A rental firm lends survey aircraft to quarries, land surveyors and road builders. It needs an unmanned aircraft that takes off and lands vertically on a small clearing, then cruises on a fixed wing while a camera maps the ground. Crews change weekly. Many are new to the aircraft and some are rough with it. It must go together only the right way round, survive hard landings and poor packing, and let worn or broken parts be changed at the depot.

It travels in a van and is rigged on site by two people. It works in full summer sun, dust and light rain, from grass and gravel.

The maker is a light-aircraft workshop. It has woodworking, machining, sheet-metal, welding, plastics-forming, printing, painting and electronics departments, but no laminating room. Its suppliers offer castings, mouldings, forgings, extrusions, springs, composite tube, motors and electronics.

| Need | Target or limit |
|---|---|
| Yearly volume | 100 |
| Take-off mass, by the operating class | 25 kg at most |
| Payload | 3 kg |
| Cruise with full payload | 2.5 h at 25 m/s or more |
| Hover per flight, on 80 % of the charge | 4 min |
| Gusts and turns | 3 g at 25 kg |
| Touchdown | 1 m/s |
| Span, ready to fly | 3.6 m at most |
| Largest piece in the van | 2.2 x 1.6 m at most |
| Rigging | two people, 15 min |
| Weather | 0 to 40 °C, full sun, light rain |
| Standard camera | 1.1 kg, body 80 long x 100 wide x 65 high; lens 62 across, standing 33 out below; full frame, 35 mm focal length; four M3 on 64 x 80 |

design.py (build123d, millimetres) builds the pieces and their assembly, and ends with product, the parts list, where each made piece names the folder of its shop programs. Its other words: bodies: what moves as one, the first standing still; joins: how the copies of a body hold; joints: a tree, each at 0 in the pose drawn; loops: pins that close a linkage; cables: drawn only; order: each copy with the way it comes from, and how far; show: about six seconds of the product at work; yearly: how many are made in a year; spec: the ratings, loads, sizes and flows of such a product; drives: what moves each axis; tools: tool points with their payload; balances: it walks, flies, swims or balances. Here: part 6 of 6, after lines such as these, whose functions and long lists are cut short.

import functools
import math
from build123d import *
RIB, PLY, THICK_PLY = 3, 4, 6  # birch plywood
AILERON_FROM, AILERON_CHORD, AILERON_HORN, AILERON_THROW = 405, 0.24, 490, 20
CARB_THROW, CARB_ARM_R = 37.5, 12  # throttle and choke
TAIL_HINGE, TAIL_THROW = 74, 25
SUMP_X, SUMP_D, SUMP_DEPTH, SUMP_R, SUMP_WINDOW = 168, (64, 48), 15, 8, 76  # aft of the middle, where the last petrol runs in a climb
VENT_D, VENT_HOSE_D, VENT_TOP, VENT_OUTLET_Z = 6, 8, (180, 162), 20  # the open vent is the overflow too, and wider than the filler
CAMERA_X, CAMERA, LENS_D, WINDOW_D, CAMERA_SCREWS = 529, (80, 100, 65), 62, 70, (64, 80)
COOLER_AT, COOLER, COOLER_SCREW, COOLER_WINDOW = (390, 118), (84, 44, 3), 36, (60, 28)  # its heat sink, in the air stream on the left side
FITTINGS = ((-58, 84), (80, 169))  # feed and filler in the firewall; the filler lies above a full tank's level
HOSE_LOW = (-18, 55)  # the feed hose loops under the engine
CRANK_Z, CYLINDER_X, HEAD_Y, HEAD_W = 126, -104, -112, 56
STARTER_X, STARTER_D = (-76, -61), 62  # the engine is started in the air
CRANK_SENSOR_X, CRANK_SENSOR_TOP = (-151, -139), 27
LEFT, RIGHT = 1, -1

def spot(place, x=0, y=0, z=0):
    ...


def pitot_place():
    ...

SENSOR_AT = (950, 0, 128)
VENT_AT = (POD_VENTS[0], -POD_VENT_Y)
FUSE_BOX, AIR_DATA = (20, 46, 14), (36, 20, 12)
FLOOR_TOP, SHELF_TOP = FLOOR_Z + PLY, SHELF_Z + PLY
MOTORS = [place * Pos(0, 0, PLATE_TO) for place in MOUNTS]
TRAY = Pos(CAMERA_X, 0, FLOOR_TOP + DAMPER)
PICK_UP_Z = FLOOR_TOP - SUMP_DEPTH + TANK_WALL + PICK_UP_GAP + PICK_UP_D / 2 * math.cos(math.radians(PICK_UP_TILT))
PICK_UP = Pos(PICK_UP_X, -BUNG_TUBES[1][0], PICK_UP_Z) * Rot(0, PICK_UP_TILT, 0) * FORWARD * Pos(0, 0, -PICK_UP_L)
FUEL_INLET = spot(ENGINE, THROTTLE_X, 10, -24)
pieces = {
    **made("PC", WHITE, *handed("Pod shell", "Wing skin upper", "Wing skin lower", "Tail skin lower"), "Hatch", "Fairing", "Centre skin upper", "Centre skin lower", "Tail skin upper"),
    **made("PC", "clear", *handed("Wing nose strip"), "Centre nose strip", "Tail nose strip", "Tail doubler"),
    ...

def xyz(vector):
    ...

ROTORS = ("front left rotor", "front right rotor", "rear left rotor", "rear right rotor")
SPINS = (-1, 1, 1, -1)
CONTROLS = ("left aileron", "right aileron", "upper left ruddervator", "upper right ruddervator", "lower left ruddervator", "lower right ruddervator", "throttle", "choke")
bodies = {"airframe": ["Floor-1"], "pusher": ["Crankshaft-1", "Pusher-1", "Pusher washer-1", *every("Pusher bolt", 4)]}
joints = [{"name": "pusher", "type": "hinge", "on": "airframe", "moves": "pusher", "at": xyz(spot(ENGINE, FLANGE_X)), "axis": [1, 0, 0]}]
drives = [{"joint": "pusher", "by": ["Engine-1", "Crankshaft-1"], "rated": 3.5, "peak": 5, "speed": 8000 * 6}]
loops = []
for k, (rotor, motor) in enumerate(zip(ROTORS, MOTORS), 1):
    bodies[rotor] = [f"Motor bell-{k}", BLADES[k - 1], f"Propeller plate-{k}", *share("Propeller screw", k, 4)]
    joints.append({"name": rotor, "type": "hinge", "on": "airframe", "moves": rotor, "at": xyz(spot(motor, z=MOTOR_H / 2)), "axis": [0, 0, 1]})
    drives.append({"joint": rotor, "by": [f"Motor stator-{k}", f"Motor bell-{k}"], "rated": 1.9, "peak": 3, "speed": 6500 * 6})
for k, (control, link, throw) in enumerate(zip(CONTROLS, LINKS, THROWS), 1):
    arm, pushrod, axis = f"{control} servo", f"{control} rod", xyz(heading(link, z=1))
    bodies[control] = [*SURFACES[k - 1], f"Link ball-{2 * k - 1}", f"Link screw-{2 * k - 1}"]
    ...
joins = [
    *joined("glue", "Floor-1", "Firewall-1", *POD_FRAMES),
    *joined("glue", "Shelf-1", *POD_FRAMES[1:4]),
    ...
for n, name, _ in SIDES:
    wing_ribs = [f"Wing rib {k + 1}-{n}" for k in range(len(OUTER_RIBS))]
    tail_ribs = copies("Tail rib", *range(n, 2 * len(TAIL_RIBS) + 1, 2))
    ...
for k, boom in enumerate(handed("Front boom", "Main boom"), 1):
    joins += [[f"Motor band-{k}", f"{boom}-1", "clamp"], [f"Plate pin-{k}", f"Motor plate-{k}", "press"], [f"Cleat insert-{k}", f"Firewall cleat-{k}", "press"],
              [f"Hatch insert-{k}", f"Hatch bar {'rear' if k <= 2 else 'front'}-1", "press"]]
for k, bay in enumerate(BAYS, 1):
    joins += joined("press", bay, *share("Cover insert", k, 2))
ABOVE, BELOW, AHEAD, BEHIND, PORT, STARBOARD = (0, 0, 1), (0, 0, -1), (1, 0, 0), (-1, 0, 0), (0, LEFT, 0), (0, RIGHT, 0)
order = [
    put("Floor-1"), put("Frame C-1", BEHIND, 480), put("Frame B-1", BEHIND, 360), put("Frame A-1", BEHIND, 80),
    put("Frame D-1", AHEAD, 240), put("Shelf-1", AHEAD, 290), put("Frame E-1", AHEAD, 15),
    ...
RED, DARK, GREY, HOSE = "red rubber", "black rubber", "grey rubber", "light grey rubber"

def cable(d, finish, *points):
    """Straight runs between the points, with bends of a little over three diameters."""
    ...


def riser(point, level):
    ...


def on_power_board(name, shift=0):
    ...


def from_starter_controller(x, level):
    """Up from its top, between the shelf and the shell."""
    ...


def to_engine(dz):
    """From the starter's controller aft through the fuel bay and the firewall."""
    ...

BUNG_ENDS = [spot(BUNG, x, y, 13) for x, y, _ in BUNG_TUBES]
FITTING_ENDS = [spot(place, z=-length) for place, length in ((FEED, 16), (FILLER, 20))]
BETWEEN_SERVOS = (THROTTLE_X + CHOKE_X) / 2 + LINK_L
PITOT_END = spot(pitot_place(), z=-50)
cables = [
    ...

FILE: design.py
    cable(2, GREY, *from_starter_controller(-2, 182), (COOLER_AT[0] - 2, 20, 182), *reversed(riser(on_power_board("starter"), 182))),
    cable(5, DARK, *to_engine(-1.5), (STARTER_X[0] + 7, 60, CRANK_Z), (STARTER_X[0] + 7, STARTER_D / 2, CRANK_Z)),
    cable(2, GREY, *to_engine(3), (-78, 40, CRANK_Z + 22), (-90, 12, CRANK_Z + 35), (-125, 0, CRANK_Z + 35),
          (CRANK_SENSOR_X[1] + 5, 0, CRANK_Z + CRANK_SENSOR_TOP - 1.5), (CRANK_SENSOR_X[1], 0, CRANK_Z + CRANK_SENSOR_TOP - 1.5)),

    # In the tank: the pick-up's hose, the filler's hose, which empties the tank from the sump too, and the stopper's vent tube, bent up to the roof
    cable(5, HOSE, BUNG_ENDS[1] + (36, 0, 0), BUNG_ENDS[1] + (62, 0, 0), spot(PICK_UP, z=-8), PICK_UP.position),
    cable(5, HOSE, BUNG_ENDS[0] + (36, 0, 0), BUNG_ENDS[0] + (66, 0, 0), (SUMP_X, 10, PICK_UP_Z - 3)),
    cable(VENT_D, "brass", BUNG_ENDS[2] + (36, 0, 0), BUNG_ENDS[2] + (52, 0, 0), (VENT_TOP[0], 0, VENT_TOP[1])),
    # Vent and overflow, always open and out through the belly: the tank is full when it runs. Then filler, feed to the carburettor, and the pitot's two hoses
    cable(VENT_HOSE_D, DARK, BUNG_ENDS[2], (VENT_AT[0], 0, BUNG_ENDS[2].Z), (*VENT_AT, FLOOR_TOP + 10), (*VENT_AT, VENT_OUTLET_Z)),
    cable(5, HOSE, BUNG_ENDS[0], *((BETWEEN_SERVOS, y, BUNG_ENDS[0].Z) for y in (BUNG_ENDS[0].Y, 55)), (BETWEEN_SERVOS, 55, 135), (BETWEEN_SERVOS, *FITTINGS[1]), FITTING_ENDS[1]),
    cable(5, HOSE, BUNG_ENDS[1], BUNG_ENDS[1] - (16, 0, 0), (47, -45, 88), FITTING_ENDS[0] + (16, 0, 0), FITTING_ENDS[0]),
    cable(5, HOSE, FITTING_ENDS[0] - (27, 0, 0), (FUEL_INLET.X, *FITTINGS[0]), (FUEL_INLET.X, -46, 63), *((FUEL_INLET.X, HOSE_LOW[0] + end * 11, HOSE_LOW[1]) for end in (-1, 1)),
          (FUEL_INLET.X, FUEL_INLET.Y, 68), FUEL_INLET),
    *(cable(3, GREY, PITOT_END + (0, 1.55 * side, 0), spot(pitot_place(), z=-80) + (0, 4 * side, 0), (SENSOR_AT[0] - 10, 4 * side, SENSOR_AT[2] + AIR_DATA[2]))
      for side in (LEFT, RIGHT)),
]


def rotors_at(turns):
    return {rotor: 360 * turns * spin for rotor, spin in zip(ROTORS, SPINS)}


def controls_at(roll, pitch, yaw):
    tail = [TAIL_THROW * (pitch * side + yaw) for side in (LEFT, RIGHT) * 2]
    return dict(zip(CONTROLS, [AILERON_THROW * roll] * 2 + tail))


product = {
    "name": "Petrol quadplane survey drone",
    "yearly": 100,
    "pieces": pieces,
    "bodies": bodies,
    "joins": joins,
    "joints": joints,
    "loops": loops,
    "drives": drives,
    "tools": [{"on": "Camera tray-1", "at": xyz(spot(TRAY, z=PLY + CAMERA[2] / 2)), "payload_kg": 3}],
    "balances": True,
    "cables": cables,
    "order": order,
    "show": [
        {"move": {**rotors_at(3), "throttle": -CARB_THROW, "choke": -CARB_THROW}, "seconds": 1.5, "steady": True},
        {"move": {**rotors_at(5), "pusher": 720, "throttle": CARB_THROW, "choke": CARB_THROW, **controls_at(0, 1, 0)}, "seconds": 1.2, "steady": True},
        {"move": {"pusher": 1440, **controls_at(1, 0, 1)}, "seconds": 1, "steady": True},
        {"move": {"pusher": 2160, **controls_at(-1, 0, -1)}, "seconds": 1, "steady": True},
        {"move": {**rotors_at(8), "pusher": 2520, "throttle": 0, "choke": 0, **controls_at(0, 0, 0)}, "seconds": 1.5, "steady": True},
    ],
    "spec": {
        "grams": 19900,
        "size": [None, 3200, None],
        "volts": 44.4,
        "loads": [{"on": f"Motor plate-{k}", "newtons": 100, "way": list(ABOVE), "at": xyz(motor.position)} for k, motor in enumerate(MOTORS, 1)],  # full thrust
    },
}
